Notes from the visit to a hobby brand that sells online. They want their own micro servo motor: a small actuator that turns an arm to the angle set by a radio receiver's pulse. Buyers use it on model aircraft flaps, light robot joints and sensor mounts. They plan a million a year. It is a cheap product and cost decides the order.

**What it must do**
- Turn 90 degrees each way from neutral for pulses of 500 to 2,500 µs.
- Reach 600 degrees a second at 6 V, unloaded.
- Give 0.147 N m at stall on any supply from 4.8 to 6 V. The motor may draw 4.8 W at most.
- Hold 0.33 kg for long periods on the supplied arm, 14 mm from the axis.
- Have no more than 3 degrees of play at the arm.

**What it must fit**
- The usual micro bay: a panel opening of 23.7 x 13 mm, and two 2 mm screws 27.8 mm apart.
- At most 18 mm below the panel and 18 mm above it, arm included. At most 36 mm along the panel, not counting the swinging arm.
- Arms that customers already own, with the 21-tooth, 4.8 mm spline.
- Receiver pins 0.64 mm square at 2.54 mm pitch, on a lead of at least 200 mm.
- The 9 g class: 11 g at most with lead and arm.

**Where it goes wrong today**
It travels in a plain bag in a padded envelope, so nothing may work loose. Most returns are drives stripped by a knock on the arm, and leads torn out when people unplug by the wire. Stalling for a few seconds must not break it. They would like it to survive a knock too. Use is dry.

The maker is an injection moulder that also assembles. Its presses do not fill acetal in walls under 0.8 mm.

The designer's answer:

**What the arm asks of a small motor**

At stall the arm pulls 0.147 N m / 14 mm = 10.5 N. The lasting load is 0.33 kg x 9.81 x 14 mm = 45 mN m, about a third of stall. The speed of 600 degrees a second is 100 rpm.

A coreless motor would be lighter, but this is a cheap product. I take a brushed 1012 motor, 12 mm long, with a 10 mm round can flattened to 8 mm. At 6 V it gives 26,000 rpm free and 1.6 mN m stalled at 0.8 A.

The supply may sag to 4.8 V, where 7.5 ohms pass only 0.64 A. I therefore plan on 0.57 A, which leaves 1.1 mN m. With 65% assumed for the train, the ratio must be 0.147 / (0.0011 x 0.65), or about 205. At an estimated 23,000 rpm in the greased train, the output then runs at 112 rpm, or 670 degrees a second.

The controller holds the current to 0.57 A at 6 V as well. Without that limit the output would stall at 1.6 mN m x 205 x 65% = 0.21 N m, and its teeth would reach their yield.

**Standing the motor up**

The opening leaves at most 21.6 x 10.9 mm inside walls of 1.05 mm. Laid across, a 12 mm motor does not fit. Laid lengthwise, in line with a 9 mm potentiometer, it needs 12 + 3 mm of shaft + 9 = 24 mm. So it stands shaft up, its flats across the length, with the potentiometer beside it under a common deck and the gears above.

**Four meshes on two shafts**

Four meshes in a row would need 5.6 + 6 + 6 + 6 = 23.6 mm between the first and last axes alone. Instead the drive crosses back and forth as it climbs. The first and third gears run loose on a steel pin, the second runs loose on the potentiometer's shaft, and the output sits above it.

The teeth are 9:47, 10:38, 9:31 and 8:24, which makes 205:1. Three meshes would save a gear, but each would need nearly 6:1. At 6 mm centres an 8-tooth pinion in the last mesh then has a module of 12 / 55 = 0.22, which leaves hardly any rim round a 1.2 mm pin.

The modules grow with the load: 0.2, 0.25, 0.3 and 0.375. The last mesh carries 0.147 N m / 4.5 mm = 33 N on a 4.2 mm face. With a form factor of about 0.46, the output's teeth bend at 33 / (4.2 x 0.375 x 0.46) = 46 MPa, against 67 for acetal.

Acetal suits all the gears, but the shop will not fill it under 0.8 mm. Averaged between root and tip, the pinions' walls round their bores are 0.44, 0.67, 0.73 and 0.95 mm from motor to output. So the motor pinion and the three loose gears are nylon, and only the output is acetal: the third gear's pinion averages more than 0.8 mm, but between its teeth it is only 0.57 mm thick. The motor's pinion is only 0.23 mm there, so whether nylon fills all four is to be tested. The most loaded nylon pinion, the third gear's, bends at about 39 MPa, against some 50 when moist.

The gears are moulded six at a shot. The loose ones are formed in wire-eroded tooth inserts and have pin gates in hollows under the wheels, so that no scar rubs.

**Reading the angle where it matters**

A sensor on an earlier gear would miss the play after it, and a magnetic one costs more. A potentiometer directly under the output turns with it through a D-shaped shaft. Its 220 degree track covers the 190 degrees between the hard stops.

The stops are a dog on the output wheel and a groove in the tower's roof. They meet at 95 degrees, and the controller asks for 90 at most.

**A push on the arm must not reach the wiper**

Ball bearings would add cost. The output's 4.9 mm journal runs in a plain 4.96 mm bore in the tower, and the potentiometer's steel shaft steadies it from below.

People push arms on by hand; I allow 30 N. Until the horn is home, its grip pushes the output down 0.15 mm onto the second gear, which a saddle on the deck carries. Once it is home, its collar lands on the tower after 0.1 mm. The potentiometer's shaft floats 0.2 mm each way, so neither push reaches the wiper.

**A case that opens at both ends**

With a two-piece case, the deck would be a separate insert. Three mouldings let the gears go in from above and the electronics from below, with the deck moulded into the middle one. All are clear ABS with walls near 1 mm and half a degree of draft, four at a shot.

Four bought 1 x 20 screws run from the base through the middle case and hold 5.2 mm deep in the top cover. The mounting ears belong to the top cover. At stall the arm's tip can pull with 10.5 N as far as 19.3 mm from the middle of the ears. That puts 10.5 x (19.3 + 13.9) / 27.8 = 12.5 N across the nearer mounting screw. The ears are 2.5 mm thick, hollowed to a 1.2 mm skin inside a rim.

**Board and lead**

A two-layer board, 12.3 x 10 mm, lies under the potentiometer, whose legs solder straight into it. It carries the controller, a 3.3 V regulator and a bridge of four MOSFETs. No wire crosses the moving joint.

A short on the board could burn the lead, so the supply passes a 1 A fuse. Behind it a 3 A Schottky diode lies across the supply; if that is reversed, the diode conducts until the fuse blows. The two take about 10 mm² with their pads. The board has some 200 mm² on its two sides, of which I estimate 70 for the other parts, and 4.5 mm of height under the potentiometer. The model shows the board bare. At 0.57 A the fuse costs about 0.1 V, and a supply of 4.8 V leaves 0.5 V over what the motor needs. A winding 20 degrees warmer takes 0.3 V of that, which leaves 0.1 V for bridge and lead; their drop is still to be worked out. Whether the fuse blows in time on a weak supply is to be tested.

The lead is three 1.2 mm wires in a flat ribbon. It leaves through a notch 1.0 mm deep, so the two mouldings squeeze it by 0.2 mm and a tug does not go straight to the solder. The plug is bought.

**Order of assembly, and getting back in**

1. Press the gear pin into the deck, and the pinion onto the motor.
2. Press motor and potentiometer in from below.
3. Drop on the three loose gears. Press on the output with an anvil under the potentiometer, then grease.
4. Fit the top cover.
5. Fit the wired board over the potentiometer's legs and solder it.
6. Fit the bottom cover, screws, labels and horn.

The labels cross both seams and are slit to open the case, which should show whether a returned servo has been opened. They lap the top cover by only 0.4 mm, so whether they tear or just peel there is to be tested.

**Check against the brief**

- **Bay:** met for the body, 23.2 mm long and 12.7 mm wide over its labels in an opening of 23.7 x 13 mm, and for the ear holes, 2.1 mm at 27.8 mm. The lead comes out of the end wall, where the opening leaves about 0.25 mm, so the servo has to go in tilted, lead end first; that is to be tested.
- **Room:** met. It takes 15.7 mm below the panel, 16.2 mm above it with the horn, and 32.5 mm over the ears, against 18, 18 and 36.
- **Mass:** estimated at 9.6 g with horn and lead; to be weighed.
- **Travel:** met, 90 degrees each way with 5 to spare.
- **Speed:** 670 degrees a second by calculation; to be tested, since it rests on the train's friction.
- **Stall torque:** 0.147 N m by calculation from 4.8 to 6 V; to be tested for the same reason, and at 4.8 V also because the drop in bridge and lead is still open.
- **Power:** met. Even stalled without the limit, the motor draws 6² / 7.5 = 4.8 W.
- **Lasting load:** 45 mN m is under a third of stall; heating and wear are to be tested, above all in the third mesh, the most loaded one with nylon on nylon. Under it the arm is estimated to stand 1.8 degrees short of its command. Moist nylon is about a third as stiff as acetal, so when the load comes on suddenly the third gear gives about half a degree more at the arm. The potentiometer reads the output itself, so the motor then makes that up.
- **Play:** estimated at 2.5 degrees with the nylon at its moist size. Dry, the third gear is about 0.7% smaller. That opens its pinion's mesh by 0.009 mm and its wheel's by 0.027 mm, and each adds 0.11 degrees at the arm. The other nylon gears add less than 0.1 together, which makes 2.8 degrees; to be tested.
- **Spline, plug and lead:** met. The spline has 21 teeth and is 4.8 mm across, the plug takes 0.64 mm square pins at 2.54 mm, and the lead is about 250 mm long, where 200 is asked.
- **A few seconds' stall:** nominal tooth stresses stay under yield, but the local peak in the output's roots is estimated at 64 MPa, close to it, and in the pinions' rims at up to 48, as close to the 50 of moist nylon. To be tested. A long stall at 0.57 A would heat the motor with 0.57² x 7.5 = 2.4 W, and the case could get hot enough to burn a hand. So when the arm has stood still for 3 seconds at more than 0.2 A, the controller lowers the current to 0.2 A, until the arm reaches its angle or is sent to another. Raising the lasting load needs 0.045 / (205 x 65%) = 0.34 mN m from the motor, or 0.16 A, and the motor itself 0.04 A, which is all of it. Friction helps to hold, so holding needs at most 0.045 / 205 = 0.22 mN m, or about 0.1 A, and the load is still held; one about twice as heavy can push the arm back. The heat falls to 0.3 W. In the 3 seconds the rotor warms by about 20 degrees; a heating test with repeated stalls has to confirm the time.
- **A knock on the arm:** missed. There is no slip clutch, and a blow can strip a tooth. A clutch or metal gears would cost more than this product bears. The gears fill about 0.6 cm³, so steel ones would also add 0.6 x (7.8 - 1.3) = 3.9 g, and 13.5 g breaks the limit of 11 g. Does the brand accept stripped teeth, or want a price with metal gears at that weight?
- **Pull on the lead, and the post:** to be tested.
- **Cost, and a million a year:** not costed, and it isn't shown that the moulds can make that many. Prices and the moulds' cycle times have to be worked out before the order.

One more weak spot is mine. At stall the dog presses on the ABS stop with 147 N mm / 4.05 mm = 36 N over about 1 mm², or 37 MPa, which is near what ABS bears. Only a fault or a hand on the arm takes it there, but the moving rotor then adds a blow that this sum leaves out. The stop stays open: the impact has to be worked out before release, and dog and groove made taller if the ABS yields.

The model that follows has the moulded gears and no clutch. Next:

1. Tests of the fuse, on a short and on reversed supply, and of the heat in a stall: no release without them.
2. The brand's answer on knocks: release waits for it, since metal gears would replace the moulded ones.
3. The sums for the blow on the stop and for the drop in bridge and lead: release waits for both.

design.py (build123d, millimetres) builds the pieces and their assembly, and ends with product, the parts list, where each made piece names the folder of its shop programs. Its other words: bodies: what moves as one, the first standing still; joins: how the copies of a body hold; joints: a tree, each at 0 in the pose drawn; flexible: thin and springy; stops: copies that meet at the end of a range; couples: gears, screws, belts and cables; cables: drawn only; order: each copy with the way it comes from, and how far; show: about six seconds of the product at work; stands: false if it is held, hung or bolted down; mounted: what a wall, door or bench holds; yearly: how many are made in a year; spec: the ratings, loads, sizes and flows of such a product; drives: what moves each axis; tools: tool points with their payload; tolerances: datums, sizes and fits that matter, by piece.

FILE: design.py
"""9 g micro servo: a brushed motor turns a splined output through four spur meshes (205:1)
and a potentiometer on the output closes the position loop."""

from collections import namedtuple
from math import acos, cos, degrees, pi, radians, sin, tan

from build123d import *


# Case, along x from the lead's end. Heights count from the base; length and width hold at the lower seam.
LENGTH, WIDTH, CORNER_R, BASE_EDGE_R = 23.2, 12.5, 0.9, 0.2
WALL, BOTTOM_WALL, DECK, INSIDE_R, DRAFT = 1.05, 1.1, 1.2, 0.3, 0.5
LOWER_SEAM, UPPER_SEAM, SHOULDER, TOWER_TOP = 5.2, 15.7, 22.4, 26.8
DECK_UNDER, CEILING, TOWER_ROOF = UPPER_SEAM - DECK, SHOULDER - DECK, TOWER_TOP - 0.95
TOWER_D, TOWER_BORE_D, TOWER_BLEND_R, TOWER_EDGE_R = 12.1, 10.0, 0.3, 0.2
LOBE_D, LOBE_BORE_D = 5.9, 4.2
ROOF_RIB_X, ROOF_RIB_W, ROOF_RIB_H = 3.9, 0.6, 0.2
# The ears mate with a micro servo bay: opening 23.7 x 13, two 2 mm screws 27.8 apart.
EAR_SPAN, EAR_WIDTH, EAR_T, EAR_CORNER_R = 32.5, 11.9, 2.5, 0.2
EAR_HOLE_PITCH, EAR_HOLE_D, EAR_SLOT = 27.8, 2.1, 1.3
EAR_RIM, EAR_POCKET_DEPTH = 0.9, 1.3
# Pin gates tear off in dimples: in the middle of the base, between tower and lobe, and three under each loose gear
DIMPLE_D, DIMPLE_DEPTH, TOWER_GATE_X, GEAR_GATE_R = 1.3, 0.3, -1.1, 3.2
# A label on each broad side lies across both seams
LABEL_L, LABEL_H, LABEL_T, LABEL_R, LABEL_Z = 20.4, 12.2, 0.1, 1.0, 10.0

# Case screws and their columns
SCREW_PITCH = (20.2, 9.5)
SCREW_D, SCREW_L, SCREW_HEAD_D, SCREW_HEAD_H = 1.0, 20, 1.9, 0.8
SCREW_CLEAR_D, SCREW_PILOT_D = 1.15, 0.8
RECESS_D, RECESS_DEPTH = 2.0, 0.9
COLUMN_D, COLUMN_FOOT_D = 3.1, 4.2
# Six lugs on the deck set the top cover, and two pegs the bottom cover
LUG_L, LUG_T, LUG_H, LUG_PITCH, LUG_PLAY = 3, 1.2, 1.0, 12.4, 0.05
PEG_X, PEG_PITCH, PEG_D, PEG_H, PEG_PLAY = 2.0, 9.4, 1.2, 1.0, 0.1

# Fits
CLOSE_PLAY, RUNNING_PLAY, JOURNAL_PLAY, SEAT_PLAY, END_PLAY, LEAD_IN = 0.03, 0.04, 0.06, 0.1, 0.15, 0.3
PRESS = 0.012  # plastic on a shaft is tight by this share of the diameter; that only centres it, and flats, floors or ribs hold it
CRUSH, MOTOR_GRIP = 0.1, 0.04  # how far the ribs stand into the potentiometer's place, and into the motor's
FLAT_BITE, HORN_GRIP = 0.02, 0.03  # how tight the output is on the flat of its shaft, and the horn on the spline

# Gear train: teeth of pinion and wheel, module, and the addenda of both in modules.
# The contact ratios are 1.33, 1.34, 1.32 and 1.25, and about 1.1 at least with the drawn play of the bearings taken up.
Mesh = namedtuple("Mesh", "pinion wheel module addenda")
MESH_1 = Mesh(9, 47, 0.2, (1.2, 0.7))
MESH_2 = Mesh(10, 38, 0.25, (1.2, 0.7))
MESH_3 = Mesh(9, 31, 0.3, (1.2, 0.7))
MESH_4 = Mesh(8, 24, 0.375, (1.2, 0.65))
PRESSURE_ANGLE, SHIFT = 22.5, 0.25  # the profile shift thickens the pinions' teeth and thins the wheels'
BACKLASH, TIP_CLEARANCE = 0.04, 0.04
ROOT_DEPTH = 0.45  # of the round between two flanks, in modules
OUTPUT_X = -5.3
PIN_X = OUTPUT_X + MESH_4.module * (MESH_4.pinion + MESH_4.wheel) / 2
MOTOR_X = PIN_X + MESH_1.module * (MESH_1.pinion + MESH_1.wheel) / 2
# Height of each gear's underside, face of its wheel, and its height with the pinion
Gear = namedtuple("Gear", "z face height")
GEAR_1 = Gear(15.9, 0.9, 2.4)
GEAR_2 = Gear(17.0, 1.0, 3.45)
GEAR_3 = Gear(GEAR_1.z + GEAR_1.height, 2.0, 6.5)
PINION_Z, PINION_H, PINION_HUB_D, PINION_HUB_H = 15.1, 2.2, 2.9, 0.6
PIN_D, PIN_L, PIN_Z, PIN_BOSS_D = 1.2, 14, 12.1, 2.8
WHEEL_ROOM_D, SADDLE_D, SADDLE_OPENING = 10.4, 5.0, 130

# Output gear. Its spline mates with 21-tooth micro servo horns.
OUTPUT_Z, OUTPUT_FACE = GEAR_2.z + GEAR_2.height + END_PLAY, 4.2
OUTPUT_HUB_D, OUTPUT_RIM_D, OUTPUT_WEB = 3.2, 5.6, 1.4
JOURNAL_D, BEARING_Z, THRUST_D = 4.9, OUTPUT_Z + OUTPUT_FACE + END_PLAY, 6.4
SPLINE_TEETH, SPLINE_D, SPLINE_ROOT_D, SPLINE_TOP = 21, 4.8, 4.4, 30.0
TRAVEL, OVERTRAVEL = 90, 5  # each way from neutral, and on to the hard stops
DOG_R = MESH_4.module * (MESH_4.wheel / 2 + MESH_4.addenda[1])
DOG_ANGLE, DOG_GAP, DOG_POCKET_W, DOG_POCKET_DEPTH = 3 * 360 / MESH_4.wheel, 0.2, 1.6, 0.4

# The cross horn that comes with the servo, fitted at neutral. Its collar runs just over the tower, which takes a push on it.
HORN_HUB_D, HORN_H, HORN_T, HORN_BOSS_H = 7.2, 4.7, 1.5, 0.3
HORN_COLLAR_D, HORN_COLLAR_H, HORN_Z = 6.0, 0.5, TOWER_TOP + SEAT_PLAY
HORN_SOCKET_DEPTH = SPLINE_TOP - HORN_Z
HORN_LONG, HORN_SHORT, HORN_ROOT_W, HORN_TIP_W = 14, 9, 6.0, 3.8  # the arms reach to their outer holes
HORN_HOLE_D, HORN_HOLE_PITCH, HORN_INNER_HOLE = 1.0, 2, 5
HORN_WEB, HORN_RECESS_D, HORN_CLEAR_D = 0.8, 4.4, 2.2
HORN_SCREW_D, HORN_SCREW_L, HORN_SCREW_HEAD_D, HORN_SCREW_HEAD_H = 2.0, 5, 3.6, 1.0
HORN_PILOT_D, HORN_PILOT_DEPTH = 1.6, 4.7

# Motor: a flat-sided 1012 can, standing under the deck
MOTOR_D, MOTOR_FLATS, MOTOR_L, MOTOR_CAP_L, MOTOR_EDGE_R = 10, 8, 12, 1.4, 0.4
MOTOR_BOSS_D, MOTOR_BOSS_H, MOTOR_TAG_PITCH, MOTOR_TAG = 4, 0.5, 6.4, (0.3, 1.2, 1.0)
MOTOR_SHAFT_D, MOTOR_SHAFT_FLAT, MOTOR_SHAFT_L = 1.0, 0.85, 3.0
ARMATURE_D, ARMATURE_L, ARMATURE_DROP, COMMUTATOR_D, AIR_GAP, MOTOR_FRONT = 6.4, 6, 2, 2, 0.2, 0.8
MOTOR_BOTTOM = DECK_UNDER - MOTOR_L
PARTITION_H, RIB_W, RIB_PITCH, REST_L = 6, 1.2, 4.0, 3

# Potentiometer, seated under the deck on the output's axis
POT_D, POT_H = 9.0, 4
CRUSH_RIB_ANGLE = 75  # of the two on the side walls
POT_BUSH_D, POT_PEG_D, POT_PEG_OFFSET, POT_LID, WIPER_D, WIPER_T = 3.0, 1.0, 3.1, 1.5, 6, 1.4
POT_COLLAR_D, POT_SHAFT_D, POT_FLAT, POT_FLAT_L, POT_SHAFT_TOP = 2.0, 1.3, 1.0, 2.0, 24.2
POT_LEG_D, POT_LEG_L, POT_LEG_PITCH, POT_LEG_Y = 0.5, 5.9, 1.8, 3.6
POT_FLOAT, POT_TIP_GAP = 0.2, 0.3  # the shaft's end play each way, which is more than the output's, and the room over its tip

# Control board, and where the wires meet it (from the board's centre)
BOARD_L, BOARD_W, BOARD_T, BOARD_NOTCH, BOARD_CORNER_R = 12.3, 10.0, 0.8, 2.0, 0.6
BOARD_X, BOARD_Z, BOARD_HOLE_D, LEDGE_PITCH = -4.05, LOWER_SEAM, 0.7, 5.0
LEAD_PADS = [(-4.5, k * 1.6) for k in (-1, 0, 1)]  # ground, supply, pulse
LEAD_LAP = 0.6  # the lead's stripped ends lie this far along their pads, and hook into the holes
MOTOR_PADS = [(5.0, k * 1.9) for k in (-1, 1)]
POT_PADS = [(OUTPUT_X - BOARD_X + k * POT_LEG_PITCH, POT_LEG_Y) for k in (-1, 0, 1)]

# Lead and its JR plug, which mates with 0.64 mm square pins at 2.54 pitch
WIRE_D, MOTOR_WIRE_D = 1.2, 0.7
NOTCH_W, NOTCH_DEPTH, NOTCH_DRAFT = 3.8, 1.0, 5  # the ribbon is squeezed by a sixth
LEAD_Z = LOWER_SEAM - NOTCH_DEPTH / 2
PLUG_L, PLUG_W, PLUG_T, PLUG_PITCH, PLUG_KEY = 14.4, 7.9, 2.5, 2.54, 0.5
PLUG_GRIP_L, PLUG_GRIP_STEP, PLUG_NOSE, MOUTH_W, MOUTH_FUNNEL_W = 4.8, 0.2, 0.8, 1.0, 1.8
WINDOW_X, WINDOW_L, TONGUE_L, TONGUE_W = 6.0, 4.8, 2.6, 1.1
CONTACT_W, CONTACT_L, CONTACT_STRIP, CRIMP_L, WAIST_L = 1.6, 11.6, 0.2, 3.0, 3.6
CONTACT_X = PLUG_L - PLUG_NOSE - CONTACT_L

POSE = Rotation(0, 0, 90)
LEAD_WAY = [
    (0, -16, 4.5, -30), (-0.5, -21, 5.5, -30), (-1, -25.5, 8.5, -25), (-1, -29.5, 12.5, -15), (0.5, -30.5, 18.5, 5), (2.5, -29, 24.5, 20),
    (4, -25, 30.5, 25), (0, -16, 38, 30), (0, -9, 43, 35), (0, -2, 45, 35), (-1, 5, 43.5, 30), (-3.5, 11, 38.5, 25),
    (-7.5, 13.5, 33.5, 10), (-12, 12, 28.5, -10), (-16, 8, 24.5, -25), (-20.5, 1.5, 22, -35), (-23, -4, 22, -40), (-24.5, -8.5, 23.5, -45),
    (-25.5, -13, 27.5, -40), (-25.5, -16.5, 33, -35), (-24.5, -19, 39.5, -25), (-22, -19, 45, -10), (-18.5, -15.5, 49.5, 15), (-14.5, -9.5, 52, 30),
    (-11, -2.5, 52.5, 40), (-9, 3.5, 51, 50), (-8.5, 9, 47.5, 45), (-10, 12, 42.5, 35), (-13, 12.5, 38, 15), (-17, 10.5, 34.5, -5),
    (-20.5, 7, 32.5, -25), (-24, 3.5, 31.5, -40), (-27, -0.5, 32.5, -55), (-29.5, -5, 35, -55), (-31, -9.5, 38.5, -60), (-31.5, -13, 42.5, -60),
    (-30, -14.5, 46.5, -60),
]
PLUG_AT = Location((-28, -15, 49.5), (55, -40, 28))

UP = (Align.CENTER, Align.CENTER, Align.MIN)
DOWN = (Align.CENTER, Align.CENTER, Align.MAX)


def lean(height):
    """How far a drafted face moves over this height."""
    return height * tan(radians(DRAFT))


def girth(z, inset=0):
    """Length and width of the case at height z, this far inside its skin."""
    less = 2 * (lean(abs(z - LOWER_SEAM)) + inset)
    return LENGTH - less, WIDTH - less


def polar(radius, angle):
    return radius * cos(radians(angle)), radius * sin(radians(angle))


def at(x, y, z, turn=(0, 0, 0)):
    """A place in the case, as the servo stands."""
    return POSE * Location((x, y, z), turn)


def point(x, y, z):
    return [round(v, 3) for v in at(x, y, z).position]


def drafted_round(diameter, z0, z1, places=((0, 0),), mode=Mode.ADD):
    """Round bosses or holes that have this diameter at z0 and narrow toward z1."""
    ends = diameter / 2, diameter / 2 - lean(abs(z1 - z0))
    with Locations(*[(x, y, min(z0, z1)) for x, y in places]):
        Cone(*(ends if z1 > z0 else ends[::-1]), abs(z1 - z0), align=UP, mode=mode)


def drafted(outline, z0, z1, mode=Mode.ADD, angle=DRAFT):
    """A prism that has this outline at z0 and narrows toward z1."""
    foot = Plane((0, 0, z0), z_dir=(0, 0, z1 - z0))
    with BuildPart(mode=Mode.PRIVATE) as prism:
        extrude(outline.moved(Location((0, 0, z0))), amount=abs(z1 - z0), dir=foot.z_dir)
        draft(prism.faces().sort_by(Axis.Z)[1:-1], foot, angle)
    add(prism.part, mode=mode)


def drafted_block(length, width, z0, z1, places=((0, 0),), mode=Mode.ADD, angle=DRAFT):
    """Ribs or pockets that have this size at z0 and narrow toward z1."""
    for place in places:
        with BuildSketch(mode=Mode.PRIVATE) as foot:
            with Locations(place):
                Rectangle(length, width)
        drafted(foot.sketch, z0, z1, mode, angle)


def facing_down(x, y, z):
    """An underside, from which a hole goes up."""
    return Plane((x, y, z), z_dir=(0, 0, -1))


def led_hole(diameter, depth, lead_in=LEAD_IN):
    """A hole with a lead-in at its mouth."""
    CounterSinkHole(diameter / 2, (diameter + lead_in) / 2, depth, 60)


def mouth(diameter):
    """The lead-in of a shaped hole that goes up from the origin."""
    Cone((diameter + LEAD_IN) / 2, (diameter - 3 * LEAD_IN) / 2, 2 * LEAD_IN, align=UP, mode=Mode.SUBTRACT)


def dimples(z, way, places):
    """Hollows for the pin gates' scars, sunk upward (1) or downward (-1) from a face."""
    drafted_round(DIMPLE_D, z, z + way * DIMPLE_DEPTH, places, Mode.SUBTRACT)


def case_outline(z, inset=0):
    with BuildSketch(mode=Mode.PRIVATE) as outline:
        RectangleRounded(*girth(z, inset), CORNER_R - lean(abs(z - LOWER_SEAM)) - inset)
    return outline.sketch


def tower_outline(tower_d, lobe_d):
    """The round tower over the output, run together with the lobe over the gear pin."""
    with BuildSketch(mode=Mode.PRIVATE) as outline:
        with Locations((OUTPUT_X, 0)):
            Circle(tower_d / 2)
        with Locations((PIN_X, 0)):
            Circle(lobe_d / 2)
        fillet([v for v in outline.vertices() if abs(v.Y) > 1], TOWER_BLEND_R)
    return outline.sketch


SCREWS = [(i * SCREW_PITCH[0] / 2, j * SCREW_PITCH[1] / 2) for i in (-1, 1) for j in (-1, 1)]
PEGS = [(PEG_X, k * PEG_PITCH / 2) for k in (-1, 1)]
OUTPUT_AXIS, PIN_AXIS, MOTOR_AXIS = [(OUTPUT_X, 0)], [(PIN_X, 0)], [(MOTOR_X, 0)]
LEDGES = [(BOARD_X + i * LEDGE_PITCH / 2, j * BOARD_W / 2) for i in (1, -1) for j in (-1, 1)]
BASE_GATES, TOWER_GATES, GEAR_GATES = [(0, 0)], [(TOWER_GATE_X, 0)], [polar(GEAR_GATE_R, angle) for angle in (0, 120, 240)]


def tooth_outline(teeth, module, shift, addendum, mate_addendum, first_tooth):
    """Involute spur teeth; each root is one round, tangent to both flanks. One tooth points at the angle first_tooth."""
    alpha, pitch, step = radians(PRESSURE_ANGLE), module * teeth / 2, 360 / teeth
    base, tip = pitch * cos(alpha), pitch + module * addendum
    start = max(base, pitch - module * (mate_addendum - ROOT_DEPTH) - TIP_CLEARANCE)

    def half_angle(radius):
        roll = acos(base / radius)
        thickness = pi / 2 + 2 * shift * tan(alpha) - BACKLASH / module / 2
        return degrees(thickness / teeth + tan(alpha) - alpha - tan(roll) + roll)

    foot_roll = acos(base / start)
    centre_roll = foot_roll + radians(step / 2 - half_angle(start))
    root = base * (1 / cos(centre_roll) - tan(centre_roll) + tan(foot_roll))
    radii = [start + (tip - start) * share for share in (0, 0.1, 0.35, 0.65, 1)]
    with BuildSketch() as outline:
        with BuildLine():
            for middle in (first_tooth + k * step for k in range(teeth)):
                rising = [polar(r, middle - half_angle(r)) for r in radii]
                falling = [polar(r, middle + half_angle(r)) for r in reversed(radii)]
                Spline(*rising)
                ThreePointArc(rising[-1], polar(tip, middle), falling[0])
                Spline(*falling)
                ThreePointArc(falling[-1], polar(root, middle + step / 2), polar(start, middle + step - half_angle(start)))
        make_face()
    return outline.sketch


def pinion_outline(mesh, toward):
    """The driving teeth of a mesh, with a tooth toward the wheel."""
    return tooth_outline(mesh.pinion, mesh.module, SHIFT, *mesh.addenda, toward)


def wheel_outline(mesh, toward):
    """The driven teeth of a mesh, with a gap toward the pinion."""
    return tooth_outline(mesh.wheel, mesh.module, -SHIFT, *reversed(mesh.addenda), toward + 180 / mesh.wheel)


def spline_outline(tight=0):
    """The micro servo spline: 21 straight serrations, 4.8 across; with tight, the socket that grips it."""
    step, tip, root = 360 / SPLINE_TEETH, (SPLINE_D - tight) / 2, (SPLINE_ROOT_D - tight) / 2
    tooth = [(root, -0.42), (tip, -0.1), (tip, 0.1), (root, 0.42)]
    with BuildSketch() as outline:
        Polygon(*[polar(r, (k + share) * step) for k in range(SPLINE_TEETH) for r, share in tooth], align=None)
    return outline.sketch


def sector(inner, outer, start, end):
    """Part of a ring between two angles."""
    with BuildSketch() as ring:
        with BuildLine():
            CenterArc((0, 0), inner, start, end - start)
            CenterArc((0, 0), outer, start, end - start)
            Line(polar(inner, start), polar(outer, start))
            Line(polar(inner, end), polar(outer, end))
        make_face()
    return ring.sketch


def flatted_round(diameter, across, tight=0):
    """A shaft's end with one flat, which faces +x; with tight, the hole that grips it."""
    with BuildSketch() as outline:
        Circle(diameter / 2 * (1 - tight))
        split(bisect_by=Plane.YZ.offset((across - diameter / 2) * (1 - tight)), keep=Keep.BOTTOM)
    return outline.sketch


def can_outline():
    with BuildSketch() as outline:
        Circle(MOTOR_D / 2)
        Rectangle(MOTOR_FLATS, MOTOR_D, mode=Mode.INTERSECT)
    return outline.sketch


def lead_notch(mode):
    drafted_block(3 * WALL, NOTCH_W, LOWER_SEAM, LOWER_SEAM - NOTCH_DEPTH, [(WALL / 2 - LENGTH / 2, 0)], mode, NOTCH_DRAFT)


def room_with_columns(length, width, rim, floor, columns):
    """The hollow of a case piece, from its open rim to its floor, less the columns that stand in it."""
    with BuildSketch(mode=Mode.PRIVATE) as outline:
        Rectangle(length, width)
        with Locations(*columns):
            Circle(COLUMN_D / 2, mode=Mode.SUBTRACT)
        fillet(outline.vertices(), INSIDE_R + 0.1)
    with BuildPart(mode=Mode.PRIVATE) as room:
        drafted(outline.sketch, rim, floor)
        fillet(room.edges().group_by(Axis.Z)[-1 if floor > rim else 0], INSIDE_R)
    return room.part


def make_bottom_cover():
    """Tray under the board and the motor. Origin: middle of the base."""
    room, foot = girth(LOWER_SEAM, BOTTOM_WALL), RECESS_DEPTH + BOTTOM_WALL
    with BuildPart() as cover:
        drafted(case_outline(LOWER_SEAM), LOWER_SEAM, 0)
        fillet(cover.edges().group_by(Axis.Z)[0], BASE_EDGE_R)
        add(room_with_columns(*room, LOWER_SEAM, BOTTOM_WALL, SCREWS + PEGS), mode=Mode.SUBTRACT)
        # Feet over the screws' heads; above them the columns are hollowed for the motor
        with BuildPart():
            drafted_round(COLUMN_FOOT_D, RECESS_DEPTH, foot, SCREWS)
            drafted_block(*girth(0, WALL / 2), 0, foot, mode=Mode.INTERSECT)
        with BuildPart(mode=Mode.SUBTRACT):
            drafted_round(MOTOR_D + 2 * SEAT_PLAY, LOWER_SEAM, foot, MOTOR_AXIS)
            drafted_block(*room, LOWER_SEAM, BOTTOM_WALL, mode=Mode.INTERSECT)
        # Two rests stand close under the motor, and four ledges under the board, so that no knock unseats them
        rests = [(MOTOR_X + k * (MOTOR_FLATS - RIB_W) / 2, 0) for k in (-1, 1)]
        drafted_block(RIB_W, REST_L, BOTTOM_WALL, MOTOR_BOTTOM - SEAT_PLAY, rests)
        drafted_block(RIB_W, RIB_W, BOTTOM_WALL, BOARD_Z - SEAT_PLAY, LEDGES)
        # The notch pinches the ribbon against the middle case
        lead_notch(Mode.SUBTRACT)
        drafted_round(SCREW_CLEAR_D + 2 * lean(LOWER_SEAM), LOWER_SEAM, 0, SCREWS, Mode.SUBTRACT)
        drafted_round(RECESS_D, 0, RECESS_DEPTH, SCREWS, Mode.SUBTRACT)
        drafted_round(PEG_D + PEG_PLAY, LOWER_SEAM, BOTTOM_WALL, PEGS, Mode.SUBTRACT)
        dimples(0, 1, BASE_GATES)
    return cover.part


def make_middle_case():
    """Deck with the seats of motor, potentiometer, board and gear pin. Origin: middle of the lower seam."""
    top, under = UPPER_SEAM - LOWER_SEAM, DECK_UNDER - LOWER_SEAM
    room = girth(LOWER_SEAM, WALL)
    motor_side, bush_seat, board_seat = MOTOR_FLATS / 2 - MOTOR_GRIP, POT_BUSH_D * (1 - PRESS), BOARD_Z + BOARD_T - LOWER_SEAM
    with BuildPart() as case:
        drafted(case_outline(LOWER_SEAM), 0, top)
        add(room_with_columns(*room, 0, under, SCREWS + PEGS), mode=Mode.SUBTRACT)
        # The motor's round sides lie against four columns; the partition and two ribs grip its flats
        with BuildPart(mode=Mode.SUBTRACT):
            drafted_round(MOTOR_D + SEAT_PLAY + 2 * lean(under), 0, under, MOTOR_AXIS)
            drafted_block(*room, 0, under, mode=Mode.INTERSECT)
        drafted_block(RIB_W, PEG_PITCH, under, under - PARTITION_H, [(MOTOR_X - motor_side - RIB_W / 2, 0)])
        ribs = [(MOTOR_X + motor_side + WALL / 2, k * RIB_PITCH / 2) for k in (-1, 1)]
        drafted_block(WALL, RIB_W, under, under - PARTITION_H, ribs)
        # Crush ribs on three walls grip the potentiometer
        rib_circle = (POT_D + RIB_W) / 2 - CRUSH
        x, y = polar(rib_circle, CRUSH_RIB_ANGLE)
        drafted_round(RIB_W, under, under - POT_H, [(OUTPUT_X + x, k * y) for k in (-1, 1)])
        # The end wall's rib runs on down to the board, which seats on it and on two ledges while it is soldered
        drafted_round(RIB_W, under, board_seat, [(OUTPUT_X - rib_circle, 0)])
        drafted_block(RIB_W, RIB_W, under, board_seat, LEDGES[:2])
        # The pin's boss, and the pad that the first gear runs on
        drafted_round(PIN_BOSS_D, under, PIN_Z - LOWER_SEAM - WALL, PIN_AXIS)
        drafted_round(PIN_BOSS_D, top, GEAR_1.z - LOWER_SEAM, PIN_AXIS)
        # Lugs and pegs, each with a lead-in
        inner_l, inner_w = girth(UPPER_SEAM, WALL + LUG_PLAY + LUG_T / 2)
        with BuildSketch(Plane.XY.offset(top)):
            with GridLocations(LUG_PITCH, inner_w, 2, 2):
                Rectangle(LUG_L, LUG_T)
            with GridLocations(inner_l, 0, 2, 1):
                Rectangle(LUG_T, LUG_L)
        extrude(amount=LUG_H)
        chamfer(case.edges().group_by(Axis.Z)[-1], LEAD_IN)
        with Locations(*PEGS):
            Cylinder(PEG_D / 2, PEG_H, align=DOWN)
        chamfer(case.edges().group_by(Axis.Z)[0], LEAD_IN)
        # The second gear runs on a saddle, which also stops the output while its horn is pushed on; it opens toward the first wheel
        saddle = sector(bush_seat / 2, SADDLE_D / 2, SADDLE_OPENING / 2, 360 - SADDLE_OPENING / 2)
        drafted(saddle.moved(Location(OUTPUT_AXIS[0])), top, GEAR_2.z - LOWER_SEAM)
        # Seats of the pin, the motor's short boss, and the potentiometer's bush and peg
        with Locations((PIN_X, 0, GEAR_1.z - LOWER_SEAM)):
            led_hole(PIN_D * (1 - PRESS), GEAR_1.z - PIN_Z)
        with Locations(facing_down(MOTOR_X, 0, under)):
            led_hole(MOTOR_BOSS_D * (1 - PRESS), DECK, LEAD_IN / 3)
        with Locations(facing_down(OUTPUT_X, 0, under)):
            led_hole(bush_seat, DECK)
        with Locations(facing_down(OUTPUT_X, POT_PEG_OFFSET, under)):
            led_hole(POT_PEG_D + SEAT_PLAY, DECK)
        # The pegs' columns are cored from the deck, the screws' holes from both ends
        drafted_round(PEG_D, top, WALL, PEGS, Mode.SUBTRACT)
        for end in (0, top):
            drafted_round(SCREW_CLEAR_D + 2 * lean(top / 2), end, top / 2, SCREWS, Mode.SUBTRACT)
    return case.part


def make_top_cover():
    """Gear housing with tower, lobe and ears. Origin: middle of the upper seam."""
    shoulder, ceiling, top, roof, bearing = (z - UPPER_SEAM for z in (SHOULDER, CEILING, TOWER_TOP, TOWER_ROOF, BEARING_Z))
    with BuildPart() as cover:
        drafted(case_outline(UPPER_SEAM), 0, shoulder)
        with BuildSketch(mode=Mode.PRIVATE) as ears:
            RectangleRounded(EAR_SPAN, EAR_WIDTH, EAR_CORNER_R)
        drafted(ears.sketch, 0, EAR_T)
        with BuildSketch():
            with GridLocations(EAR_HOLE_PITCH, 0, 2, 1):
                Circle(EAR_HOLE_D / 2)
            with GridLocations(EAR_SPAN, 0, 2, 1):
                Rectangle(EAR_SPAN - EAR_HOLE_PITCH, EAR_SLOT)
        extrude(amount=EAR_T, mode=Mode.SUBTRACT)
        # The ears are hollowed from below, inside a rim and round their holes
        with BuildSketch() as pockets:
            Rectangle(EAR_SPAN - 2 * EAR_RIM, EAR_WIDTH - 2 * EAR_RIM)
            Rectangle(girth(UPPER_SEAM)[0], EAR_WIDTH, mode=Mode.SUBTRACT)
            Rectangle(EAR_SPAN, EAR_SLOT + 2 * EAR_RIM, mode=Mode.SUBTRACT)
            with GridLocations(EAR_HOLE_PITCH, 0, 2, 1):
                Circle(EAR_HOLE_D / 2 + EAR_RIM, mode=Mode.SUBTRACT)
            fillet(pockets.vertices(), EAR_CORNER_R)
        extrude(amount=EAR_POCKET_DEPTH, mode=Mode.SUBTRACT)
        drafted(tower_outline(TOWER_D, LOBE_D), shoulder, top)
        add(room_with_columns(*girth(UPPER_SEAM, WALL), 0, ceiling, SCREWS), mode=Mode.SUBTRACT)
        # The walls are eased where the wheels pass
        drafted_round(WHEEL_ROOM_D, 0, ceiling, OUTPUT_AXIS + PIN_AXIS, Mode.SUBTRACT)
        drafted(tower_outline(TOWER_BORE_D, LOBE_BORE_D), ceiling - 2 * INSIDE_R, bearing, Mode.SUBTRACT)
        drafted_block(ROOF_RIB_W, girth(SHOULDER, WALL / 2)[1], ceiling, ceiling - ROOF_RIB_H, [(ROOF_RIB_X, 0)])
        # The output's dog runs in a groove of the tower's roof, whose ends stop it
        swing = TRAVEL + OVERTRAVEL + DOG_ANGLE / 2
        with BuildSketch(Plane.XY.offset(bearing)):
            with Locations(*OUTPUT_AXIS):
                add(sector(THRUST_D / 2, DOG_R + END_PLAY, 180 - swing, 180 + swing))
        extrude(amount=roof - bearing, mode=Mode.SUBTRACT)
        # The output's bearing, the pin's socket in the lobe, and the screws' pilots
        with Locations(facing_down(OUTPUT_X, 0, bearing)):
            led_hole(JOURNAL_D + JOURNAL_PLAY, top - bearing)
        with Locations(facing_down(PIN_X, 0, bearing)):
            led_hole(PIN_D + CLOSE_PLAY, PIN_Z + PIN_L + SEAT_PLAY - BEARING_Z, LEAD_IN / 2)
        with Locations(*[facing_down(x, y, 0) for x, y in SCREWS]):
            led_hole(SCREW_PILOT_D, RECESS_DEPTH + SCREW_L + 2 * LEAD_IN - UPPER_SEAM)
        fillet(cover.faces().sort_by(Axis.Z)[-1].outer_wire().edges(), TOWER_EDGE_R)
        dimples(top, -1, TOWER_GATES)
    return cover.part


def compound_gear(gear, driven, driving, shaft_d, toward):
    """A wheel with the next mesh's pinion on top, running loose. Origin: middle of its underside."""
    with BuildPart() as part:
        extrude(wheel_outline(driven, toward[0]), amount=gear.face)
        extrude(pinion_outline(driving, toward[1]), amount=gear.height)
        with Locations(facing_down(0, 0, 0)):
            led_hole(shaft_d + RUNNING_PLAY, gear.height)
        dimples(0, 1, GEAR_GATES)
    return part.part


def make_first_gear():
    return compound_gear(GEAR_1, MESH_1, MESH_2, PIN_D, (0, 180))


def make_second_gear():
    return compound_gear(GEAR_2, MESH_2, MESH_3, POT_SHAFT_D, (0, 0))


def make_third_gear():
    return compound_gear(GEAR_3, MESH_3, MESH_4, PIN_D, (180, 180))


def make_motor_pinion():
    """Keyed by the flat of the motor's shaft; its hub turns inside the deck, captive under the first wheel. Origin: middle of the hub's underside."""
    with BuildPart() as pinion:
        extrude(pinion_outline(MESH_1, 180), amount=PINION_H)
        Cylinder(PINION_HUB_D / 2, PINION_HUB_H, align=UP)
        extrude(flatted_round(MOTOR_SHAFT_D, MOTOR_SHAFT_FLAT, PRESS), amount=PINION_H, mode=Mode.SUBTRACT)
        mouth(MOTOR_SHAFT_D)
    return pinion.part


def make_output_gear():
    """Last wheel, stop dog, journal and spline in one. Origin: middle of the hub's underside."""
    dog_top, journal, top = (z - OUTPUT_Z for z in (TOWER_ROOF - DOG_GAP, TOWER_TOP, SPLINE_TOP))
    web = OUTPUT_FACE - OUTPUT_WEB
    dog = 180 - DOG_ANGLE / 2, 180 + DOG_ANGLE / 2
    with BuildPart() as gear:
        extrude(wheel_outline(MESH_4, 0), amount=OUTPUT_FACE)
        # The dog fills three gaps that never mesh, and rises into the roof's groove
        extrude(sector(THRUST_D / 2 + END_PLAY, DOG_R, *dog), amount=dog_top)
        # The gate is cut off in a pocket of the dog, clear of the tower's wall
        with Locations((-DOG_R, 0)):
            Box(2 * DOG_POCKET_DEPTH, DOG_POCKET_W, dog_top, align=UP, mode=Mode.SUBTRACT)
        # Rim and hub are cored from below
        drafted_round(OUTPUT_RIM_D, 0, web, mode=Mode.SUBTRACT)
        drafted_round(OUTPUT_HUB_D, web, 0)
        fillet(gear.edges().filter_by_position(Axis.Z, web - 0.1, web + 0.1).filter_by(GeomType.CIRCLE), INSIDE_R)
        with Locations((0, 0, OUTPUT_FACE)):
            Cylinder(JOURNAL_D / 2, journal - OUTPUT_FACE, align=UP)
        # The spline, tapered off at its tip
        with BuildPart():
            with BuildSketch(Plane.XY.offset(journal)):
                add(spline_outline())
            extrude(amount=top - journal)
            with Locations((0, 0, top)):
                Cone(SPLINE_D, (SPLINE_ROOT_D - LEAD_IN) / 2, SPLINE_D, align=DOWN, mode=Mode.INTERSECT)
        with Locations((0, 0, top)):
            CounterSinkHole(HORN_PILOT_D / 2, HORN_CLEAR_D / 2, HORN_PILOT_DEPTH, 90)
        # The D-hole turns the potentiometer without play, and ends clear of the shaft's tip; its mouth is round, where the shaft bends most
        extrude(flatted_round(POT_SHAFT_D, POT_FLAT - FLAT_BITE, PRESS), amount=POT_SHAFT_TOP + POT_TIP_GAP - OUTPUT_Z, mode=Mode.SUBTRACT)
        with Locations(facing_down(0, 0, 0)):
            led_hole(POT_SHAFT_D * (1 - PRESS), POT_SHAFT_TOP - POT_FLAT_L + POT_TIP_GAP - OUTPUT_Z)
    return gear.part


def make_horn():
    """Cross horn. Origin: middle of the socket's mouth."""
    root, tip = HORN_ROOT_W / 2, HORN_TIP_W / 2
    with BuildPart() as horn:
        with BuildSketch(Plane.XY.offset(HORN_H - HORN_T)) as arms:
            with BuildLine():
                for way in (-1, 1):
                    Line((0, root), (way * HORN_LONG, tip))
                    ThreePointArc((way * HORN_LONG, tip), (way * (HORN_LONG + tip), 0), (way * HORN_LONG, -tip))
                    Line((way * HORN_LONG, -tip), (0, -root))
            make_face()
            SlotCenterToCenter(2 * HORN_SHORT, HORN_TIP_W, rotation=90)
            fillet(arms.vertices().sort_by_distance((0, 0, 0))[:4], tip)
        extrude(amount=HORN_T)
        drafted_round(HORN_HUB_D, HORN_H - HORN_T, HORN_COLLAR_H)
        drafted_round(HORN_COLLAR_D, HORN_COLLAR_H, 0)
        drafted_round(HORN_HUB_D, HORN_H, HORN_H + HORN_BOSS_H)
        extrude(spline_outline(HORN_GRIP), amount=HORN_SOCKET_DEPTH, mode=Mode.SUBTRACT)
        mouth(SPLINE_D)
        with Locations((0, 0, HORN_H + HORN_BOSS_H)):
            CounterBoreHole(HORN_CLEAR_D / 2, HORN_RECESS_D / 2, HORN_H + HORN_BOSS_H - HORN_SOCKET_DEPTH - HORN_WEB)
        for reach, start in ((HORN_LONG, 0), (HORN_SHORT, 90)):
            for radius in range(reach, HORN_INNER_HOLE - 1, -HORN_HOLE_PITCH):
                with PolarLocations(radius, 2, start):
                    Hole(HORN_HOLE_D / 2)
    return horn.part


def make_label():
    with BuildPart() as label:
        with BuildSketch():
            RectangleRounded(LABEL_L, LABEL_H, LABEL_R)
        extrude(amount=LABEL_T)
    return label.part


def board_corners():
    """The board's outline; its corners are notched to clear the case's columns."""
    x, y = BOARD_L / 2, BOARD_W / 2
    quarter = [(x, y - BOARD_NOTCH), (x - BOARD_NOTCH, y - BOARD_NOTCH), (x - BOARD_NOTCH, y)]
    half = quarter + [(-u, v) for u, v in reversed(quarter)]
    return half + [(-u, -v) for u, v in half]


def make_control_board():
    with BuildPart() as board:
        with BuildSketch() as outline:
            Polygon(*board_corners(), align=None)
            fillet(outline.vertices(), BOARD_CORNER_R)
            with Locations(*LEAD_PADS, *MOTOR_PADS, *POT_PADS):
                Circle(BOARD_HOLE_D / 2, mode=Mode.SUBTRACT)
        extrude(amount=BOARD_T)
    return board.part


# Bought parts
def make_motor_can():
    """Origin: middle of the front face."""
    # Steel can, magnets and front bearing are one solid
    with BuildPart() as can:
        extrude(can_outline(), amount=MOTOR_CAP_L - MOTOR_L)
        fillet(can.edges().group_by(Axis.Z)[-1], MOTOR_EDGE_R)
        Cylinder(MOTOR_BOSS_D / 2, MOTOR_BOSS_H, align=UP)
        with Locations((0, 0, -MOTOR_FRONT)):
            Cylinder(ARMATURE_D / 2 + AIR_GAP, MOTOR_L, align=DOWN, mode=Mode.SUBTRACT)
        Hole((MOTOR_SHAFT_D + CLOSE_PLAY) / 2)
    return can.part


def make_motor_end_cap():
    """Carries the rear bearing, the brushes and their two solder tags. Origin: middle of its outer face."""
    with BuildPart() as cap:
        extrude(can_outline(), amount=MOTOR_CAP_L)
        Cylinder(MOTOR_BOSS_D / 2, MOTOR_BOSS_H, align=DOWN)
        Cylinder((MOTOR_SHAFT_D + CLOSE_PLAY) / 2, MOTOR_CAP_L, align=UP, mode=Mode.SUBTRACT)
        with GridLocations(0, MOTOR_TAG_PITCH, 1, 2):
            Box(*MOTOR_TAG, align=DOWN)
    return cap.part


def make_motor_rotor():
    """Shaft, three-pole armature and commutator. Origin: as the can's."""
    with BuildPart() as rotor:
        with Locations((0, 0, MOTOR_BOSS_H)):
            Cylinder(MOTOR_SHAFT_D / 2, MOTOR_BOSS_H + MOTOR_L - SEAT_PLAY, align=DOWN)
        extrude(flatted_round(MOTOR_SHAFT_D, MOTOR_SHAFT_FLAT), amount=MOTOR_SHAFT_L)
        with BuildSketch(Plane.XY.offset(-ARMATURE_DROP)):
            Circle(ARMATURE_D / 2)
            with PolarLocations(ARMATURE_D / 2, 3):
                SlotOverall(ARMATURE_D - COMMUTATOR_D - 1, 1, mode=Mode.SUBTRACT)
        extrude(amount=-ARMATURE_L)
        with Locations((0, 0, -MOTOR_FRONT - SEAT_PLAY)):
            Cylinder(COMMUTATOR_D / 2, MOTOR_L - MOTOR_CAP_L - MOTOR_FRONT - 2 * SEAT_PLAY, align=DOWN)
    return rotor.part


def make_potentiometer_body():
    """Housing with its bush, locating peg and three legs. Origin: middle of the face that seats."""
    with BuildPart() as body:
        Cylinder(POT_D / 2, POT_H, align=DOWN)
        chamfer(body.edges().sort_by(Axis.Z)[-1], LEAD_IN)
        Cylinder(POT_BUSH_D / 2, DECK, align=UP)
        with Locations((0, POT_PEG_OFFSET)):
            Cylinder(POT_PEG_D / 2, DECK, align=UP)
        chamfer(body.edges().group_by(Axis.Z)[-1], LEAD_IN / 2)
        with Locations((0, 0, -POT_LID)):
            Cylinder(WIPER_D / 2 + AIR_GAP, WIPER_T + 2 * POT_FLOAT, align=DOWN, mode=Mode.SUBTRACT)
            Cylinder((POT_COLLAR_D + CLOSE_PLAY) / 2, POT_H, align=UP, mode=Mode.SUBTRACT)
        with Locations(*[(u + BOARD_X - OUTPUT_X, v, -POT_H) for u, v in POT_PADS]):
            Cylinder(POT_LEG_D / 2, POT_LEG_L, align=DOWN)
        chamfer(body.edges().group_by(Axis.Z)[0], LEAD_IN / 2)
    return body.part


def make_potentiometer_shaft():
    """Steel shaft with the wiper's disc; the second gear runs on it, above its collar. Origin: as the housing's."""
    disc = POT_LID + POT_FLOAT
    with BuildPart() as shaft:
        with Locations((0, 0, -disc)):
            Cylinder(WIPER_D / 2, WIPER_T, align=DOWN)
            Cylinder(POT_COLLAR_D / 2, GEAR_2.z - POT_TIP_GAP - DECK_UNDER + disc, align=UP)
        Cylinder(POT_SHAFT_D / 2, POT_SHAFT_TOP - POT_FLAT_L - DECK_UNDER, align=UP)
        extrude(flatted_round(POT_SHAFT_D, POT_FLAT), amount=POT_SHAFT_TOP - DECK_UNDER)
        chamfer(shaft.edges().group_by(Axis.Z)[-1], LEAD_IN / 2)
    return shaft.part


def make_gear_pin():
    with BuildPart() as pin:
        Cylinder(PIN_D / 2, PIN_L, align=UP)
        chamfer(pin.edges().filter_by(GeomType.CIRCLE), PIN_D / 10)
    return pin.part


def tapping_screw(diameter, length, head_d, head_h):
    """Pan head with a cross recess. Origin: under the head."""
    with BuildPart() as screw:
        Cylinder(head_d / 2, head_h, align=UP)
        fillet(screw.edges().sort_by(Axis.Z)[-1], head_h / 2)
        Cylinder(diameter / 2, length, align=DOWN)
        chamfer(screw.edges().sort_by(Axis.Z)[0], diameter / 4)
        with BuildSketch(Plane.XY.offset(head_h)):
            Rectangle(head_d * 0.55, head_d * 0.14)
            Rectangle(head_d * 0.14, head_d * 0.55)
        extrude(amount=-head_h * 0.6, mode=Mode.SUBTRACT)
    return screw.part


def make_case_screw():
    return tapping_screw(SCREW_D, SCREW_L, SCREW_HEAD_D, SCREW_HEAD_H)


def make_horn_screw():
    return tapping_screw(HORN_SCREW_D, HORN_SCREW_L, HORN_SCREW_HEAD_D, HORN_SCREW_HEAD_H)


def make_plug_housing():
    """Origin: middle of the end that the wires enter; it plugs on along +x, and its windows face +z."""
    with BuildPart() as plug:
        with BuildSketch(Plane.YZ) as front:
            Rectangle(PLUG_W, PLUG_T)
            chamfer(front.vertices().group_by(Axis.Z)[0], PLUG_KEY)
        extrude(amount=PLUG_L)
        with Locations((0, 0, PLUG_T / 2)):
            Box(PLUG_GRIP_L, PLUG_W + 2 * PLUG_GRIP_STEP, PLUG_T + PLUG_GRIP_STEP, align=(Align.MIN, Align.CENTER, Align.MAX))
        with BuildSketch(Plane.YZ):
            with GridLocations(PLUG_PITCH, 0, 3, 1):
                Rectangle(CONTACT_W, CONTACT_W)
        extrude(amount=PLUG_L - PLUG_NOSE, mode=Mode.SUBTRACT)
        # Square mouths with a funnel
        for size, depth, taper in ((MOUTH_FUNNEL_W, 0.5, 40), (MOUTH_W, PLUG_NOSE, 0)):
            with BuildSketch(Plane.YZ.offset(PLUG_L)):
                with GridLocations(PLUG_PITCH, 0, 3, 1):
                    Rectangle(size, size)
            extrude(amount=-depth, taper=taper, mode=Mode.SUBTRACT)
        # Windows, each with the tongue that latches its contact
        with BuildSketch(Plane.XY.offset(PLUG_T / 2)):
            with Locations((WINDOW_X, 0)), GridLocations(0, PLUG_PITCH, 1, 3):
                Rectangle(WINDOW_L, CONTACT_W, align=(Align.MIN, Align.CENTER))
                Rectangle(TONGUE_L, TONGUE_W, align=(Align.MIN, Align.CENTER), mode=Mode.SUBTRACT)
        extrude(amount=-PLUG_T / 2, mode=Mode.SUBTRACT)
    return plug.part


def make_plug_contact():
    """Crimp barrel and socket. Origin: middle of the barrel's mouth."""
    with BuildPart() as contact:
        with BuildSketch(Plane.YZ):
            RectangleRounded(CONTACT_W, CONTACT_W, CONTACT_STRIP)
            Rectangle(CONTACT_W - 2 * CONTACT_STRIP, CONTACT_W - 2 * CONTACT_STRIP, mode=Mode.SUBTRACT)
        extrude(amount=CONTACT_L)
        with Locations((CRIMP_L + WAIST_L / 2, 0, 0)):
            Box(WAIST_L, CONTACT_W, CONTACT_W, align=UP, mode=Mode.SUBTRACT)
    return contact.part

if __name__ == "__main__":
    label_y = girth(LABEL_Z)[1] / 2
    label, case_screw, contact = make_label(), make_case_screw(), make_plug_contact()
    assembly = Compound(children=[
        at(0, 0, LOWER_SEAM) * make_middle_case(),  # Middle case-1
        at(0, 0, UPPER_SEAM) * make_top_cover(),  # Top cover-1
        at(0, 0, 0) * make_bottom_cover(),  # Bottom cover-1
        *[at(x, y, RECESS_DEPTH, (180, 0, 0)) * case_screw for x, y in SCREWS],  # Case screw
        *[at(0, k * label_y, LABEL_Z, (k * (DRAFT - 90), 0, 0)) * label for k in (-1, 1)],  # Label
        at(MOTOR_X, 0, DECK_UNDER) * make_motor_can(),  # Motor can-1
        at(MOTOR_X, 0, MOTOR_BOTTOM) * make_motor_end_cap(),  # Motor end cap-1
        at(MOTOR_X, 0, DECK_UNDER) * make_motor_rotor(),  # Motor rotor-1
        at(MOTOR_X, 0, PINION_Z) * make_motor_pinion(),  # Motor pinion-1
        at(PIN_X, 0, PIN_Z) * make_gear_pin(),  # Gear pin-1
        at(PIN_X, 0, GEAR_1.z) * make_first_gear(),  # First gear-1
        at(OUTPUT_X, 0, GEAR_2.z) * make_second_gear(),  # Second gear-1
        at(PIN_X, 0, GEAR_3.z) * make_third_gear(),  # Third gear-1
        at(OUTPUT_X, 0, OUTPUT_Z) * make_output_gear(),  # Output gear-1
        at(OUTPUT_X, 0, DECK_UNDER) * make_potentiometer_body(),  # Potentiometer body-1
        at(OUTPUT_X, 0, DECK_UNDER) * make_potentiometer_shaft(),  # Potentiometer shaft-1
        at(BOARD_X, 0, BOARD_Z) * make_control_board(),  # Control board-1
        at(OUTPUT_X, 0, HORN_Z) * make_horn(),  # Horn-1
        at(OUTPUT_X, 0, SPLINE_TOP + HORN_WEB) * make_horn_screw(),  # Horn screw-1
        PLUG_AT * make_plug_housing(),  # Plug housing-1
        *[PLUG_AT * Location((CONTACT_X, k * PLUG_PITCH, 0)) * contact for k in (-1, 0, 1)],  # Plug contact
    ])


def lead_wire(k):
    """One wire of the ribbon (-1 ground, 0 supply, 1 pulse), from its pad through the notch to its contact."""
    u, v = LEAD_PADS[k + 1]
    outward, plug = point(-1, 0, 0), Plane(PLUG_AT)
    through = [(point(BOARD_X + u - LEAD_LAP, v, BOARD_Z - WIRE_D / 2), outward), (point(-LENGTH / 2, k * WIRE_D, LEAD_Z), outward)]
    way = [Vector(point(-LENGTH / 2, 0, LEAD_Z)), *(Vector(row[:3]) for row in LEAD_WAY), plug.origin]
    for before, here, after, (*_, twist) in zip(way, way[1:], way[2:], LEAD_WAY):
        heading = (after - before).normalized()
        across = (heading * heading.X - Vector(1, 0, 0)).normalized().rotate(Axis((0, 0, 0), heading), twist)
        through.append((here + across * k * WIRE_D, heading))
    through += [(plug.from_local_coords((x, k * PLUG_PITCH, 0)), plug.x_dir) for x in (0, CONTACT_X + 1)]
    return [["case", list(place), list(heading)] for place, heading in through]


def motor_wire(k):
    """From a pad of the board, under the motor's end cap, to one of its tags."""
    u, v = MOTOR_PADS[k > 0]
    x, low, bend, down = BOARD_X + u, BOTTOM_WALL + MOTOR_WIRE_D * 0.75, 3 * MOTOR_WIRE_D, (0, 0, -1)
    tag = MOTOR_X - MOTOR_TAG[0] / 2, k * MOTOR_TAG_PITCH / 2, MOTOR_BOTTOM - MOTOR_TAG[2] + MOTOR_WIRE_D / 2
    points = [((x, v, BOARD_Z), down), ((x, v, low + bend), down), ((x + bend, v + k * MOTOR_WIRE_D, low), (1, k / 3, 0)), (tag, (1, 0, 0))]
    return [["case", point(*place), point(*heading)] for place, heading in points]


BLUE, WHITE = "#0040f0 clear", "white plastic"
MOTOR = "brushed DC motor 1012, 6 V 0.8 A, 26000 rpm, 1.6 mN m at stall"
POT = "potentiometer 5 kOhm, carbon track, 220 degrees, D shaft of hardened stainless steel with 0.4 end play"
PLUG = "JR servo plug, 3 way, 2.54 pitch, 3 A"
Z = [0, 0, 1]
STALL = 0.147  # N m at 4.8 to 6 V
RUNNING_BORE, RUNNING_SHAFT, TIGHT_BORE = [-0.015, 0.06], [-0.06, 0.015], [-0.065, 0]  # bands that the core pins and inserts are tuned to

product = {
    "name": "9 g micro servo",
    "yearly": 1000000,
    "pieces": {
        "Middle case": {"folder": "middle_case", "material": "ABS", "finish": BLUE},
        "Top cover": {"folder": "top_cover", "material": "ABS", "finish": BLUE},
        "Bottom cover": {"folder": "bottom_cover", "material": "ABS", "finish": BLUE},
        "Label": {"folder": "label", "material": "PET", "finish": "#dcdcdc plastic", "flexible": True},
        # The motor's pinion and the next three gears are nylon, drawn at their moist size, since acetal won't fill their thin pinions
        "Motor pinion": {"folder": "motor_pinion", "material": "PA6", "finish": WHITE},
        "First gear": {"folder": "first_gear", "material": "PA6", "finish": WHITE},
        "Second gear": {"folder": "second_gear", "material": "PA6", "finish": WHITE},
        "Third gear": {"folder": "third_gear", "material": "PA6", "finish": WHITE},
        "Output gear": {"folder": "output_gear", "material": "acetal (POM)", "finish": WHITE},
        "Horn": {"folder": "horn", "material": "PA6", "finish": WHITE},
        "Control board": {"folder": "control_board", "material": "FR4", "finish": "green plastic"},
        "Case screw": {"bought": "TAPPING 1x20"},
        "Horn screw": {"bought": "self-tapping screw 2 x 5, low pan head, cross recess", "material": "steel", "finish": "nickel", "grams": 0.15,
                       "threads": [{"male": True, "d": HORN_SCREW_D, "pitch": -0.6, "from": [0, 0, 0], "to": [0, 0, -HORN_SCREW_L]}]},
        "Gear pin": {"bought": "ISO2338 1.2x14"},
        "Motor can": {"bought": MOTOR, "material": "steel", "finish": "zinc steel", "grams": 1.7},
        "Motor end cap": {"bought": MOTOR, "material": "PA6", "finish": "black plastic", "grams": 0.15},
        "Motor rotor": {"bought": MOTOR, "material": "steel", "finish": "steel", "grams": 0.85},
        "Potentiometer body": {"bought": POT, "material": "PA6", "finish": "black plastic", "grams": 0.4},
        "Potentiometer shaft": {"bought": POT, "material": "stainless steel 420", "finish": "steel", "grams": 0.2},
        "Plug housing": {"bought": PLUG, "material": "PA6", "finish": "black plastic", "grams": 0.2},
        "Plug contact": {"bought": PLUG, "material": "phosphor bronze", "finish": "gold", "grams": 0.06},
    },
    "tolerances": {
        "Top cover": {"features": [{"at": [OUTPUT_X, 0, TOWER_ROOF - UPPER_SEAM], "size": RUNNING_BORE}]},
        "Output gear": {"features": [
            {"at": [JOURNAL_D / 2, 0, TOWER_ROOF - OUTPUT_Z], "size": RUNNING_SHAFT},
            {"at": [-POT_SHAFT_D / 2, 0, OUTPUT_FACE / 4], "size": TIGHT_BORE},
        ]},
        **{name: {"features": [{"at": [0, 0, GEAR_1.face], "size": RUNNING_BORE}]} for name in ("First gear", "Second gear", "Third gear")},
    },
    "bodies": {
        "case": ["Middle case-1"],
        "output": ["Output gear-1", "Potentiometer shaft-1", "Horn-1", "Horn screw-1"],
        "third gear": ["Third gear-1"],
        "second gear": ["Second gear-1"],
        "first gear": ["First gear-1"],
        "rotor": ["Motor rotor-1", "Motor pinion-1"],
    },
    "joins": [
        ["Gear pin-1", "Middle case-1", "press"],  # a light fit; the floors of its two blind holes keep it in
        ["Potentiometer body-1", "Middle case-1", "press"],  # between three crush ribs, clocked by its peg
        ["Motor can-1", "Middle case-1", "press"],  # centred by its boss, gripped on its flats
        ["Control board-1", "Potentiometer body-1", "solder"],
        ["Motor pinion-1", "Motor rotor-1", "press"],  # a light fit; the flat carries the torque
        ["Output gear-1", "Potentiometer shaft-1", "press"],  # on the flat; the tower's roof keeps it down
        ["Horn-1", "Output gear-1", "press"],  # pushed on by hand; it stays on without its screw
        # The labels stick to the edges of both covers too, and are slit to open the case
        ["Label-1", "Middle case-1", "glue"],
        ["Label-2", "Middle case-1", "glue"],
    ],
    "joints": [
        {"name": "output", "type": "hinge", "on": "case", "moves": "output", "at": point(OUTPUT_X, 0, TOWER_ROOF), "axis": Z, "range": [-TRAVEL, TRAVEL]},
        {"name": "third gear", "type": "hinge", "on": "case", "moves": "third gear", "at": point(PIN_X, 0, GEAR_3.z), "axis": Z},
        # The second gear runs on the potentiometer's shaft; its angle is counted from the case
        {"name": "second gear", "type": "hinge", "on": "case", "moves": "second gear", "at": point(OUTPUT_X, 0, GEAR_2.z), "axis": Z},
        {"name": "first gear", "type": "hinge", "on": "case", "moves": "first gear", "at": point(PIN_X, 0, GEAR_1.z), "axis": Z},
        {"name": "rotor", "type": "hinge", "on": "case", "moves": "rotor", "at": point(MOTOR_X, 0, DECK_UNDER), "axis": Z},
    ],
    "stops": [{"joint": "output", "at": k * (TRAVEL + OVERTRAVEL), "between": ["Output gear-1", "Top cover-1"]} for k in (-1, 1)],
    "couples": [
        {"follows": "third gear", "drive": "output", "ratio": -MESH_4.wheel / MESH_4.pinion, "between": ["Third gear-1", "Output gear-1"]},
        {"follows": "second gear", "drive": "third gear", "ratio": -MESH_3.wheel / MESH_3.pinion, "between": ["Second gear-1", "Third gear-1"]},
        {"follows": "first gear", "drive": "second gear", "ratio": -MESH_2.wheel / MESH_2.pinion, "between": ["First gear-1", "Second gear-1"]},
        {"follows": "rotor", "drive": "first gear", "ratio": -MESH_1.wheel / MESH_1.pinion, "between": ["Motor pinion-1", "First gear-1"]},
    ],
    # The motor has 7.5 ohms, about 1 mH and 2.1 mN m/A. At 6 V the greased train lets it run at 23,000 rpm: / 205 = 670 degrees a second, or 60 in 0.1 s from rest.
    # From 4.8 to 6 V the controller holds its current to 0.57 A, of which 0.04 turns the motor itself: 1.1 mN m x 205 x 65% = 0.147 N m at stall.
    # There the output's acetal teeth bend with 46 MPa, against a yield of 67; the nylon ones with 27 (second mesh), 34 (second gear's pinion),
    # 38 (third wheel) and 39 (its pinion), against 50 moist and 80 dry. The pinions' rims peak at 48 or less.
    # After 3 s at a standstill the controller lowers the current to 0.2 A, which still holds the 0.33 kg.
    # A third of stall is taken as lasting. As in all such servos, a blow on the horn can strip a tooth.
    "drives": [{"joint": "output", "by": ["Motor can-1", "Motor rotor-1"], "rated": STALL / 3, "peak": STALL, "speed": 600, "brake": False}],
    "tools": [{"on": "Horn-1", "at": point(OUTPUT_X + HORN_LONG, 0, HORN_Z + HORN_H), "payload_kg": 0.33}],
    # Rails: 4.8 to 6 V (the parts bear 8), 0.85 A at most, from the receiver through the plug and the red and brown wires to J1, and on through the 1 A fuse F1 to the bridge and to the divider by which U1 reads it;
    #        behind F1 the diode D1 lies across the supply, and conducts if it is reversed, so that F1 blows;
    #        3.3 V, 6 mA, from the regulator U2 to the controller U1 and the potentiometer.
    # Command: pulses of 500 to 2,500 us every 20 ms on the orange wire, to J1 and on to U1.
    # Motor: the bridge of four MOSFETs, Q1 to Q4 (1 A), through J2 and the two short wires to its tags.
    # Potentiometer: its three legs are soldered into the board; the wiper goes to U1's analog input.
    # There is no brake, fan or stop button: without pulses the bridge lets the motor go. No wire crosses the joint.
    # Each wire is drawn up to its pad; its stripped end is soldered in the pad's hole
    "cables": [
        {"d": WIRE_D, "finish": "#8a3a28 plastic", "through": lead_wire(-1)},
        {"d": WIRE_D, "finish": "#e0281e plastic", "through": lead_wire(0)},
        {"d": WIRE_D, "finish": "#ff7314 plastic", "through": lead_wire(1)},
        {"d": MOTOR_WIRE_D, "finish": "white plastic", "through": motor_wire(-1)},
        {"d": MOTOR_WIRE_D, "finish": "#e0281e plastic", "through": motor_wire(1)},
    ],
    "order": [
        {"put": ["Middle case-1"]},
        {"put": ["Gear pin-1"], "from": Z, "travel": 10},
        {"group": "motor", "steps": [
            {"put": ["Motor can-1", "Motor end cap-1", "Motor rotor-1"]},
            {"put": ["Motor pinion-1"], "from": Z, "travel": 5},
        ]},
        {"put": ["@motor"], "from": [0, 0, -1], "travel": 16},
        {"put": ["Potentiometer body-1", "Potentiometer shaft-1"], "from": [0, 0, -1], "travel": 22},
        {"put": ["First gear-1"], "from": Z, "travel": 12},
        {"put": ["Second gear-1"], "from": Z, "travel": 12},
        {"put": ["Third gear-1"], "from": Z, "travel": 10},
        # An anvil backs the potentiometer from the open underside while the output is pressed on; the output then keeps the other gears on
        {"put": ["Output gear-1"], "from": Z, "travel": 8},
        # Teeth, pin and the output's journal are greased before the cover goes on
        {"put": ["Top cover-1"], "from": Z, "travel": 16},
        # The board comes programmed. The lead, with its plug crimped on, and the motor's two wires are soldered to it on the bench.
        {"group": "wired board", "steps": [
            {"put": ["Control board-1"]},
            {"put": ["Plug housing-1", "Plug contact-1", "Plug contact-2", "Plug contact-3"], "from": Z, "travel": 10},
        ]},
        # It goes over the potentiometer's legs onto its three seats; legs and motor tags stand clear of the case's rim, and are soldered last
        {"put": ["@wired board"], "from": [0, 0, -1], "travel": 8},
        {"put": ["Bottom cover-1"], "from": [0, 0, -1], "travel": 8},
        {"put": ["Case screw-1", "Case screw-2", "Case screw-3", "Case screw-4"], "from": [0, 0, -1], "travel": 22},
        {"put": ["Label-1"], "from": [1, 0, 0], "travel": 8},
        {"put": ["Label-2"], "from": [-1, 0, 0], "travel": 8},
        {"put": ["Horn-1"], "from": Z, "travel": 6},
        {"put": ["Horn screw-1"], "from": Z, "travel": 8},
    ],
    "show": [
        {"move": {"output": TRAVEL}, "seconds": 1.2},
        {"move": {"output": -TRAVEL}, "seconds": 2},
        {"move": {"output": -30}, "seconds": 0.7},
        {"move": {"output": 30}, "seconds": 0.7},
        {"move": {"output": 60}, "seconds": 0.6},
        {"move": {"output": 0}, "seconds": 0.8},
    ],
    "stands": False,
    "mounted": ["Top cover-1"],
    "spec": {
        "grams": 9.6,
        "volts": 6,
        "watts": 4.8,  # the most that the motor can draw
        "loads": [
            {"joint": "output", "newton_metres": STALL},
            {"on": "Horn-1", "newtons": 1000 * STALL / HORN_LONG, "way": [1, 0, 0], "at": point(OUTPUT_X + HORN_LONG, 0, HORN_Z + HORN_H)},
            {"on": "Horn-1", "newtons": 30, "way": [0, 0, -1], "at": point(OUTPUT_X, HORN_HUB_D / 2, HORN_Z + HORN_H)},  # pushing the horn on
        ],
    },
}
